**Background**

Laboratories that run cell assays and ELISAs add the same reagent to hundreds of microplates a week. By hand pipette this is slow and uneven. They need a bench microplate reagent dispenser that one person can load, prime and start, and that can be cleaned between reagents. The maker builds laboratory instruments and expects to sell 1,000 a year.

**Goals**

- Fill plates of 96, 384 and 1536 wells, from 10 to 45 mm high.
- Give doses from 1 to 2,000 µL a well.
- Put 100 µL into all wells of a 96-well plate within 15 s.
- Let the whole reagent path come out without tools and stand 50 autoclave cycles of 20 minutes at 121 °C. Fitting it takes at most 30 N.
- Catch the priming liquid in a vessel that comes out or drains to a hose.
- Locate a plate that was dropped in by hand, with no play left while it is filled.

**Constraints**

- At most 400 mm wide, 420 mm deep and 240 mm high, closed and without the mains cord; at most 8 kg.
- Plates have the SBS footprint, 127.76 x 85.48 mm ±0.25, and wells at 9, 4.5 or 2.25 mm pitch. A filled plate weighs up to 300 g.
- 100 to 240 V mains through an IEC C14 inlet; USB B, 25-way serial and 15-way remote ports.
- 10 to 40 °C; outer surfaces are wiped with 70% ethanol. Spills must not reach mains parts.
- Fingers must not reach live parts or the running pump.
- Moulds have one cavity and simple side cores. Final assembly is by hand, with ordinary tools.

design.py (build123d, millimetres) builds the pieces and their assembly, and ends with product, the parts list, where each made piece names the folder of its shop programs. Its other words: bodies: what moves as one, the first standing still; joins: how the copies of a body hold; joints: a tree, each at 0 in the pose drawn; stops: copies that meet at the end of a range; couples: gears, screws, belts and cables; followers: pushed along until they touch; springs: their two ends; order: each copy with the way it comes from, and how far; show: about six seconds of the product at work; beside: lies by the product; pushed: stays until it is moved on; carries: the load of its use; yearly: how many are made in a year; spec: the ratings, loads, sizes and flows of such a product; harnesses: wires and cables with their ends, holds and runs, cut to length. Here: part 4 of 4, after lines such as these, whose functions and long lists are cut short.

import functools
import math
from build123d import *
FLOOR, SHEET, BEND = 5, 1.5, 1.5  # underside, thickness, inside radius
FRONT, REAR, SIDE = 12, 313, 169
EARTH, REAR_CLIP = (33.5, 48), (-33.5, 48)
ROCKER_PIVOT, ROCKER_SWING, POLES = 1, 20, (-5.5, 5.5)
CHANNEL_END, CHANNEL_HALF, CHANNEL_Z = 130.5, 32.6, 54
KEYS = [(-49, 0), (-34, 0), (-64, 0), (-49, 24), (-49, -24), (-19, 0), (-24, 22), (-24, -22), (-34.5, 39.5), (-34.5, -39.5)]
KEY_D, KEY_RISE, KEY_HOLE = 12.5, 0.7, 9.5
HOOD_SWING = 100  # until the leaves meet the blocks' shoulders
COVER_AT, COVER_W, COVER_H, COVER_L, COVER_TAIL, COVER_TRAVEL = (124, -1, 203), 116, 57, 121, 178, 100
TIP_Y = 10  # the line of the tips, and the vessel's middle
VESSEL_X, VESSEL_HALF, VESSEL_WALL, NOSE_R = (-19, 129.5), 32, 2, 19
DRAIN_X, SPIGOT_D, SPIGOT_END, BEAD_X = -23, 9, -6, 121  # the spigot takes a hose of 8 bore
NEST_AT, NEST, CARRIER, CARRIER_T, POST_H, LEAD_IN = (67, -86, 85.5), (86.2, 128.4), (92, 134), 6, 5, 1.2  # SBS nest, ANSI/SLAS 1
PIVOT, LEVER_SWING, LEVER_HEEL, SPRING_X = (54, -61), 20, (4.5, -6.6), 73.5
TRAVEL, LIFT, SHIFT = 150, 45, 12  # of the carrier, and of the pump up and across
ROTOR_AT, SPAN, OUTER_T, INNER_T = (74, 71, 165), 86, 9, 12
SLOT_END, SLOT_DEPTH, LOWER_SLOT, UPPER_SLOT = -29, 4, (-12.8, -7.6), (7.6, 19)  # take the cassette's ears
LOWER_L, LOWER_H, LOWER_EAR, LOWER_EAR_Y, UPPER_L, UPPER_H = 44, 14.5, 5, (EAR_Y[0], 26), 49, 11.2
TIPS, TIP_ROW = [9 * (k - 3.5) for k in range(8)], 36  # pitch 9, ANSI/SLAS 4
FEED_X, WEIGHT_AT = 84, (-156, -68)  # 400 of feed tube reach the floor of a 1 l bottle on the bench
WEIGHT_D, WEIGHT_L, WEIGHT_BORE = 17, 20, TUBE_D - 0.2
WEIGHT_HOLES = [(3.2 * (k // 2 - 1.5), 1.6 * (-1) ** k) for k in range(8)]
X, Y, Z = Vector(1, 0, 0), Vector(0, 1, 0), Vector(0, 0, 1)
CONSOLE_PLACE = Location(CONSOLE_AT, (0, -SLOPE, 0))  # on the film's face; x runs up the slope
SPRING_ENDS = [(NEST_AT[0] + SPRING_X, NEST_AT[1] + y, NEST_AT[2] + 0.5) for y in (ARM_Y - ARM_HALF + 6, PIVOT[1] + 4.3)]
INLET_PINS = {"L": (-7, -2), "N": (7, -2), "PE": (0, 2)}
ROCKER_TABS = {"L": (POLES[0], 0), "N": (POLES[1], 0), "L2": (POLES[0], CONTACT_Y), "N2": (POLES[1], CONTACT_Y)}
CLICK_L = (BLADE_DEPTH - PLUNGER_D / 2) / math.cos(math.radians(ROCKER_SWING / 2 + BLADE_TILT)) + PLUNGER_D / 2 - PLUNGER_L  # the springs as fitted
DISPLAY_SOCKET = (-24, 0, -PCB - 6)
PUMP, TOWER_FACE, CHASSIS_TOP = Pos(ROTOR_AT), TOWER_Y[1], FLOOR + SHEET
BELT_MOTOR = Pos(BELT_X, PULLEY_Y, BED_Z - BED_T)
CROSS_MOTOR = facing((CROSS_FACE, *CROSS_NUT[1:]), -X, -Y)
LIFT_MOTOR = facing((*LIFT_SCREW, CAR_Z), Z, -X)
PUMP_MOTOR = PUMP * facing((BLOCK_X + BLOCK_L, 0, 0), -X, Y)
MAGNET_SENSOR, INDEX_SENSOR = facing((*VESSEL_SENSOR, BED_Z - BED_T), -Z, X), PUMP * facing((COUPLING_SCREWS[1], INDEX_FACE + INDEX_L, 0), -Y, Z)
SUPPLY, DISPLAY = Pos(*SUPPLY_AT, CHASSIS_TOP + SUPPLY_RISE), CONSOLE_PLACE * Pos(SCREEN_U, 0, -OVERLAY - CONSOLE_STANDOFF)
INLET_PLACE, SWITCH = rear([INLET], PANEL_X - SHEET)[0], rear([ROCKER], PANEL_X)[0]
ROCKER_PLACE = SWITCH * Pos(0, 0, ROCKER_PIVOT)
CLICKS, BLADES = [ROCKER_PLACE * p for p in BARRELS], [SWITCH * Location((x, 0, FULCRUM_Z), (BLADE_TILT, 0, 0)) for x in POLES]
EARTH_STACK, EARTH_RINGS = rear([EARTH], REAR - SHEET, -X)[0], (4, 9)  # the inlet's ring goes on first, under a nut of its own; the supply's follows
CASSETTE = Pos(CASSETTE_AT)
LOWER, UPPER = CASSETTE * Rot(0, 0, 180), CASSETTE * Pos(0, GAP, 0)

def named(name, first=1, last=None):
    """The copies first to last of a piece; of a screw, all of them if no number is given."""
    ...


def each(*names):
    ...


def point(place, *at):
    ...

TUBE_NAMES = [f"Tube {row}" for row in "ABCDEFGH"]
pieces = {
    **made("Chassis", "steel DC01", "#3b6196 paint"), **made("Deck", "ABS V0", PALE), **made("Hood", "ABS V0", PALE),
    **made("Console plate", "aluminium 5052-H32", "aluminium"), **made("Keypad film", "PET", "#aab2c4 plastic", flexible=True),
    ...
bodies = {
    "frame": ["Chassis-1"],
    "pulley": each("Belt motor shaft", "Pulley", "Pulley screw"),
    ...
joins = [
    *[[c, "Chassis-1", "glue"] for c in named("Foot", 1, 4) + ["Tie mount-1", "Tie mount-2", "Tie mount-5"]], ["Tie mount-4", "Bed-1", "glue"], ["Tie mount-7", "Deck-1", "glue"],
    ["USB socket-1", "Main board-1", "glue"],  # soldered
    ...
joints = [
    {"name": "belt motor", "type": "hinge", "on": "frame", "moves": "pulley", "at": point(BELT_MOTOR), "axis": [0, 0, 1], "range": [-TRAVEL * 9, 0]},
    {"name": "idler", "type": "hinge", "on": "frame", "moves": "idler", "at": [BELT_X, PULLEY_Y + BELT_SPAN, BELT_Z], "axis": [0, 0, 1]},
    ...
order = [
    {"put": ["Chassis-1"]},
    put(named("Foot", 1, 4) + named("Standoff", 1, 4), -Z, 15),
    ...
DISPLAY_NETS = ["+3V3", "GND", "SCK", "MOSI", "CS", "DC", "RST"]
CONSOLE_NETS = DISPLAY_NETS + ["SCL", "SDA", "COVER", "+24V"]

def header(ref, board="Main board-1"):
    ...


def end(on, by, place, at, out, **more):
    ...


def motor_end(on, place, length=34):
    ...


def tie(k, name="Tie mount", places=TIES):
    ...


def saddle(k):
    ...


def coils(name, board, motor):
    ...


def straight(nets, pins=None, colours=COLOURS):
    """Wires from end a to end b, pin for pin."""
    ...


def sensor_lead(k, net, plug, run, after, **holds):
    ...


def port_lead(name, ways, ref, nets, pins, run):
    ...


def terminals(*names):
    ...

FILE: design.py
def tabs(on, by, place, table, depth, *names):
    pins = {name: point(place, *table[name], -depth) for name in names}
    return {"on": on, "by": by, "at": [sum(c) / len(names) for c in zip(*pins.values())], "out": [-1, 0, 0], "pins": pins}


def earth_ring(k, out):
    return {"on": "Earth stud-1", "by": "ring M4", "at": point(EARTH_STACK, 0, 0, EARTH_RINGS[k]), "out": list(out), "row": [-1, 0, 0]}


def mains(name, a, b, run, *wires, after="Supply screw-1", **holds):
    return {"name": name, "after": after, "ends": {"a": a, "b": b}, "holds": holds, "runs": [{"via": ["a", *run, "b"], **({"cover": "sleeve"} if len(wires) > 1 else {})}],
            "wires": [[net, f"a.{p}", f"b.{q}", f"0.75 mm2 {dict(L='brown', N='blue', P='green-yellow')[net[0]]}", 0.8] for net, p, q in wires]}

INLET_TABS = ("Mains inlet-1", "spade 4.8", INLET_PLACE, INLET_PINS, 22)  # all mains receptacles are fully insulated
SWITCH_TABS = ("Mains switch-1", "spade 6.3", SWITCH, ROCKER_TABS, 27)
harnesses = [
    mains("Inlet to switch", tabs(*INLET_TABS, "L", "N"), tabs(*SWITCH_TABS, "L", "N"), [65, [252, 92, 104]], ("L", "L", "L"), ("N", "N", "N")),
    mains("Switch to supply", tabs(*SWITCH_TABS, "L2", "N2"), terminals("N", "L"), [105, [246, 116, 76], [290, 124, 68], "wall", 65, [298, 134, 28]], ("L1", "L2", "L"), ("N1", "N2", "N"), wall=tie(1)),
    mains("Inlet earth", tabs(*INLET_TABS, "PE"), earth_ring(0, Z), [115, [260, 60, 110], [280, 38, 85], [298, 34, 68]], ("PE", "PE", 1), after="Earth nut-1"),
    mains("Supply earth", earth_ring(1, Y), terminals("PE"), [105, [298, 85, 44], [288, 112, 30]], ("PE", 1, "PE")),
    {"name": "24 V", "after": "Supply screw-1", "ends": {"a": terminals("V+", "V-"), "b": header("J1")},
     "holds": {"wall": tie(5), "clip": {"by": "Cable clip-1", "at": [REAR - SHEET - 3, REAR_CLIP[0], REAR_CLIP[1] - 9], "along": [0, 1, 0]}},
     "runs": [["a", 80, [296, 86, 23], "wall", 90, "clip", 60, [303, -68, 46], "b"]], "wires": [["VIN", "a.V+", "b.1", "AWG20 red", 2.1], ["GND", "a.V-", "b.2", "AWG20 black", 2.1]]},
    port_lead("Serial", 25, "J11", ["TXD", "RXD", "GND"], (2, 3, 7), [90, [280, -114, 70]]),
    port_lead("Remote", 15, "J12", ["TRIGGER", "READY", "GND"], (1, 2, 3), [125, [272, -122, 90], [292, -134, 50]]),
    {"name": "Belt motor", "after": "Post screw-1", "ends": {"a": header("J2"), "m": motor_end("Belt motor-1", BELT_MOTOR)}, "runs": [["m", 55, [231, -144, 38], "a"]], "wires": coils("BELT", "a", "m")},
    {"name": "Cross motor", "after": "Post screw-1", "ends": {"a": header("J3"), "m": motor_end("Screw motor-1", CROSS_MOTOR)},
     "runs": [{"via": ["m", 95, [288, -44, 85], "a"], "cover": "twisted"}], "wires": coils("CROSS", "a", "m")},
    {"name": "Tower motors", "after": "Arm screw-1",
     "ends": {"a": header("J4"), "b": header("J5"), "lift": motor_end("Screw motor-2", LIFT_MOTOR), "pump": motor_end("Pump motor-1", PUMP_MOTOR, 48),
              "c": header("J14"), "index": end("Rotor sensor-1", "lead", INDEX_SENSOR, (0, 0, 0), -Z, row=[0, 0, 1], pitch=1)},
     "holds": {"motor": saddle(1), "tower": saddle(2), "bed": tie(4), "fork": {"at": [262, -10, 42], "along": [-0.5, -0.85, -0.1]}},
     "runs": [["pump", 50, [209, 105, 170], [213, 90, 172], "motor"], {"via": ["index", 100, [151, 108, 166], [175, 104, 176], [205, 98, 180], [213, 86, 176], "motor"], "cover": "sleeve"},
              {"via": ["motor", 190, [224, 92, 102], [262, 80, 68], [276, 52, 47], "bed"], "cover": "braid"},
              ["lift", 60, [190, 60, 35], [205, 60, 30], "tower", 85, [268, 54, 36], "bed", 37, "fork", 40, "a"], ["fork", 50, [242, -30, 38], "b"], ["fork", 45, [251, -30, 38], "c"]],
     "wires": coils("LIFT", "a", "lift") + coils("PUMP", "b", "pump")
     + [[net, f"c.{k}", f"index.{k}", f"AWG28 {colour}", 0.15] for k, (net, colour) in enumerate((("+24V", "brown"), ("ROTOR_HOME", "black"), ("GND", "blue")), 1)]},
    sensor_lead(1, "BELT_HOME", header("J6"), [80, [216, -108, 56]], "Post screw-1"),
    sensor_lead(2, "CROSS_HOME", header("J7"), [95, [232, -60, 54]], "Post screw-1"),
    sensor_lead(3, "LIFT_HOME", header("J8"), [70, [272, 20, 174], [252, 10, 174], "tower", 115, [250, -2, 131], [280, -38, 134], "panel", 130, [262, -58, 62], [225, -62, 42]], "Post screw-1", tower=saddle(3), panel=tie(2)),
    sensor_lead(4, "COVER", header("J3", "Key board-1"), [65, [147, 8, 180], "wall", 135, [152, -35, 118], [176, -85, 118]], "Tie mount-3", wall=tie(3)),
    sensor_lead(5, "VESSEL_HOME", header("J13"), [95, [200, -25, 44]], "Post screw-1"),
    {"name": "Display", "after": "Console screw-1", "ends": {"a": header("J2", "Key board-1"), "b": end("Display-1", "JST PH 7", DISPLAY, DISPLAY_SOCKET, -Z, row=[0, -1, 0])},
     "runs": [["a", 65, [224, -96, 136], "b"]], "wires": straight(DISPLAY_NETS)},
    {"name": "Console", "after": "Arm screw-1", "ends": {"a": header("J9"), "b": header("J1", "Key board-1")}, "holds": {"deck": tie(7), "hinge": tie(8), "wall": tie(6)},
     "runs": [{"via": ["a", 100, [222, -128, 62], [230, -148, 86], "deck", 105, [280, -150, 100], [292, -146, 86], "hinge", 85, [290, -156, 132], "wall", 70, [220, -150, 130], [217, -130, 132], "b"], "cover": "braid"}], "wires": straight(CONSOLE_NETS)},
    {"name": "Mains cord", "ends": {"a": end("Mains plug-1", "mould", INLET_PLACE, (0, 0, 50), Z), "b": {"by": "open", "at": [440, 225, 3.3], "out": [-1, 0.6, 0]}},
     "runs": [["a", 415, [374, 98, 100], [337, 190, 108], [325, 262, 50], [366, 282, 4], "b"]], "cables": [{"kind": "3x0.75 detachable mains cord", "d": 6.5, "from": "a", "to": "b", "amps": 0.8}]},
]


def act(name, joint, to, grip, at, hold, by, curve):
    return {"act": name, "joint": joint, "from": curve[0][0], "to": to, "grip": grip, "at": list(at), "hold": hold, "by": by, "curve": curve, "source": "worked"}


spec = {
    "size": [None, None, 220], "grams": 7200, "volts": 230, "watts": 50, "range_c": [10, 40], "rpm": 600,  # 50 W from the supply draw about 100 VA; 52 microlitres a tube and turn
    "mates": [["Carrier-1", "SBS nest"], ["Tip band-1", "pitch 9"]],
    "wetted": each(*TUBE_NAMES, "Tip band", "Inlet weight", "Priming vessel", "Drain cap"), "meets": ["water", "ethanol", "autoclave"],
    "flows": [{"of": "water", "bar": 0.5, "in": point(CASSETTE, WEIGHT_AT[0] - 10, WEIGHT_AT[1] - WEIGHT_HOLES[7][0], WEIGHT_D / 2 + WEIGHT_HOLES[7][1]),
               "out": point(CASSETTE, TIPS[0], -TIP_ROW, LOWER_H + 5.5), "bore": 0.45}],
    "work": [{"drive": drive, "by": "motor", "out": out, "travel": travel, "newtons": newtons, "rated": 260}
             for drive, out, travel, newtons in (("belt motor", "carrier", TRAVEL, 5), ("lift motor", "lift", LIFT, 15), ("cross motor", "cross", SHIFT, 10))],
    "loads": [{"on": "Outer cheek-1", "newtons": 25, "way": [0, 1, 0], "at": point(PUMP, -SPAN / 2 - 2, SLOT_END, 13)}, {"joint": "rotor", "newton_metres": 0.2}],
    "acts": [
        act("switch on", "rocker", 0, "Rocker-1", point(ROCKER_PLACE, 0, 8, 3.7), "Hood-1", [*named("Rocker spring", 1, 2), *[[f"Rocker plunger-{k}", f"Contact blade-{k}"] for k in (1, 2)]],
            [[ROCKER_SWING, 0], [19.5, 5], [11, 3.5], [6, -0.7], [0.5, -1.3], [0, 0]]),
        act("vessel out", "vessel", 140, "Priming vessel-1", (VESSEL_X[0] + 10, TIP_Y, CHANNEL_Z + 10), "Deck-1", [["Priming vessel-1", "Deck-1"]], [[0, 0.3], [3, 0.3], [3.8, 8], [6, 0.3], [140, 0.3]]),
        act("push cap", "cap", 10, "Drain cap-1", (DRAIN_X, TIP_Y, CHANNEL_Z + SPIGOT_END + 2), "Priming vessel-1", [["Drain cap-1", "Priming vessel-1"]], [[0, 0], [0.5, 25], [6, 1], [10, 0]]),
        {"act": "stretch the cassette into the pump", "mate": "dispensing cassette", "grip": "Upper housing-1", "at": point(UPPER, 0, UPPER_L / 2, UPPER_H / 2), "hold": "Hood-1",
         "by": ["stretch of eight silicone tubes"], "curve": [[0, 0], [14, 10], [31, 19], [43, 25]], "source": "worked"},
        act("pull the cover", "cover", COVER_TRAVEL, "Rotor cover-1", point(Pos(COVER_AT), 3, 55.5, 1), "Hood-1", [["Cover pad-1", "Cover guide-1"], ["Cover pad-2", "Cover guide-1"]], [[0, 3.2], [60, 3.4], [COVER_TRAVEL, 4]]),
        {"act": "plate in nest", "mate": "SBS plate", "at": list(NEST_AT), "hold": "Carrier-1", "by": ["the plate's weight"], "curve": [[0, 0.7], [POST_H, 1]], "source": "worked"},
        {"act": "key press", "mate": "fingertip", "grip": "Keypad film-1", "at": point(CONSOLE_PLACE, *KEYS[-1], KEY_RISE), "hold": "Hood-1", "by": ["bought tact switch"],
         "curve": [[0, 0], [0.2, 2], [0.4, 5.5], [0.45, 5]], "source": "worked"},
        act("push the carrier", "carrier", 50, "Carrier-1", point(Pos(NEST_AT), 0, -CARRIER[1] / 2, -3), "Hood-1",  # it has no catch: the belt turns the unpowered motor, and the lever's spring helps it off the home pin
            ["magnetic cogging of the bought stepper", ["Belt motor shaft-1", "Belt motor-1"], ["Carriage-1", "Carrier rail-1"], "Lever spring-1"], [[0, 1.4], [5, 1.9], [12, 3.2], [50, 3.2]]),
    ],
}

product = {
    "name": "Microplate reagent dispenser",
    "yearly": 1000,
    "pieces": pieces,
    "bodies": bodies,
    "joins": joins,
    "joints": joints,
    "stops": [
        {"joint": "carrier", "at": 0, "between": ["Carriage-1", "Home pin-1"]}, {"joint": "carrier", "at": TRAVEL, "between": ["Carriage-1", "Stop pin-1"]},
        {"joint": "cross", "at": 0, "between": ["Carriage-2", "Stop pin-2"]}, {"joint": "cross", "at": -SHIFT, "between": ["Carriage-2", "Stop pin-3"]},
        {"joint": "lift", "at": 0, "between": ["Carriage-3", "Stop pin-4"]}, {"joint": "lift", "at": -LIFT, "between": ["Carriage-3", "Stop pin-5"]},
        {"joint": "cover", "at": 0, "between": ["Rotor cover-1", "Cover guide-1"]}, {"joint": "cover", "at": COVER_TRAVEL, "between": ["Rotor cover-1", "Cover guide-1"]},
        {"joint": "lever", "at": LEVER_SWING, "between": ["Locking lever-1", "Carrier-1"]}, {"joint": "vessel", "at": 0, "between": ["Priming vessel-1", "Deck-1"]},
        {"joint": "cap", "at": 0, "between": ["Drain cap-1", "Priming vessel-1"]},
        *[{"joint": "rocker", "at": at, "between": ["Rocker-1", "Mains switch-1"]} for at in (0, ROCKER_SWING)],
        {"joint": "hood", "at": 0, "between": ["Hood-1", "Deck-1"]}, {"joint": "hood", "at": HOOD_SWING, "between": ["Hinge leaf-1", "Hinge block-1"]},
    ],
    "couples": [
        {"follows": "idler", "drive": "belt motor", "between": ["Idler-1", "Pulley-1"], "belt": "Belt-1"},
        {"follows": "carrier", "drive": "belt motor", "ratio": -40 / 360, "between": ["Belt clamp-1", "Pulley-1"]},
        {"follows": "cross", "drive": "cross motor", "ratio": -2 / 360, "between": ["Lead nut-1", "Lead screw-1"]},
        {"follows": "lift", "drive": "lift motor", "ratio": -2 / 360, "between": ["Lead nut-2", "Lead screw-2"]},
    ],
    "followers": [
        {"joint": "lever", "between": ["Locking lever-1", "Home pin-1"], "toward": 1},
        *[{"joint": f"blade {k}", "between": [f"Contact blade-{k}", "Rocker-1"], "pushed": True} for k in (1, 2)],
        *[{"joint": f"plunger {k}", "between": [f"Rocker plunger-{k}", f"Contact blade-{k}"], "toward": -1} for k in (1, 2)],
    ],
    "springs": [
        {"copy": "Lever spring-1", "from": ["carrier", list(SPRING_ENDS[0])], "to": ["lever", list(SPRING_ENDS[1])]},
        *[{"copy": f"Rocker spring-{k}", "from": ["rocker", point(p)], "to": [f"plunger {k}", point(p, 0, 0, CLICK_L)]} for k, p in enumerate(CLICKS, 1)],
    ],
    "carries": [{"on": ["Carrier-1"], "newtons": 3.5}],
    "spec": spec,
    "beside": each("Lower housing", "Upper housing", "Inlet weight"),  # in use the housings' ears sit in the cheeks' slots, with the tubes round the rotor
    "harnesses": harnesses,
    "order": order,
    "show": [
        {"move": {"cover": COVER_TRAVEL}, "seconds": 1},
        {"move": {"lift motor": 5400, "cross motor": 1260, "belt motor": -420}, "seconds": 1.2},
        {"move": {"belt motor": -1310, "rotor": -1080}, "seconds": 2.5, "steady": True},
        {"move": {"lift motor": 0, "cross motor": 0, "belt motor": 0, "cover": 0}, "seconds": 1.5},
    ],
}
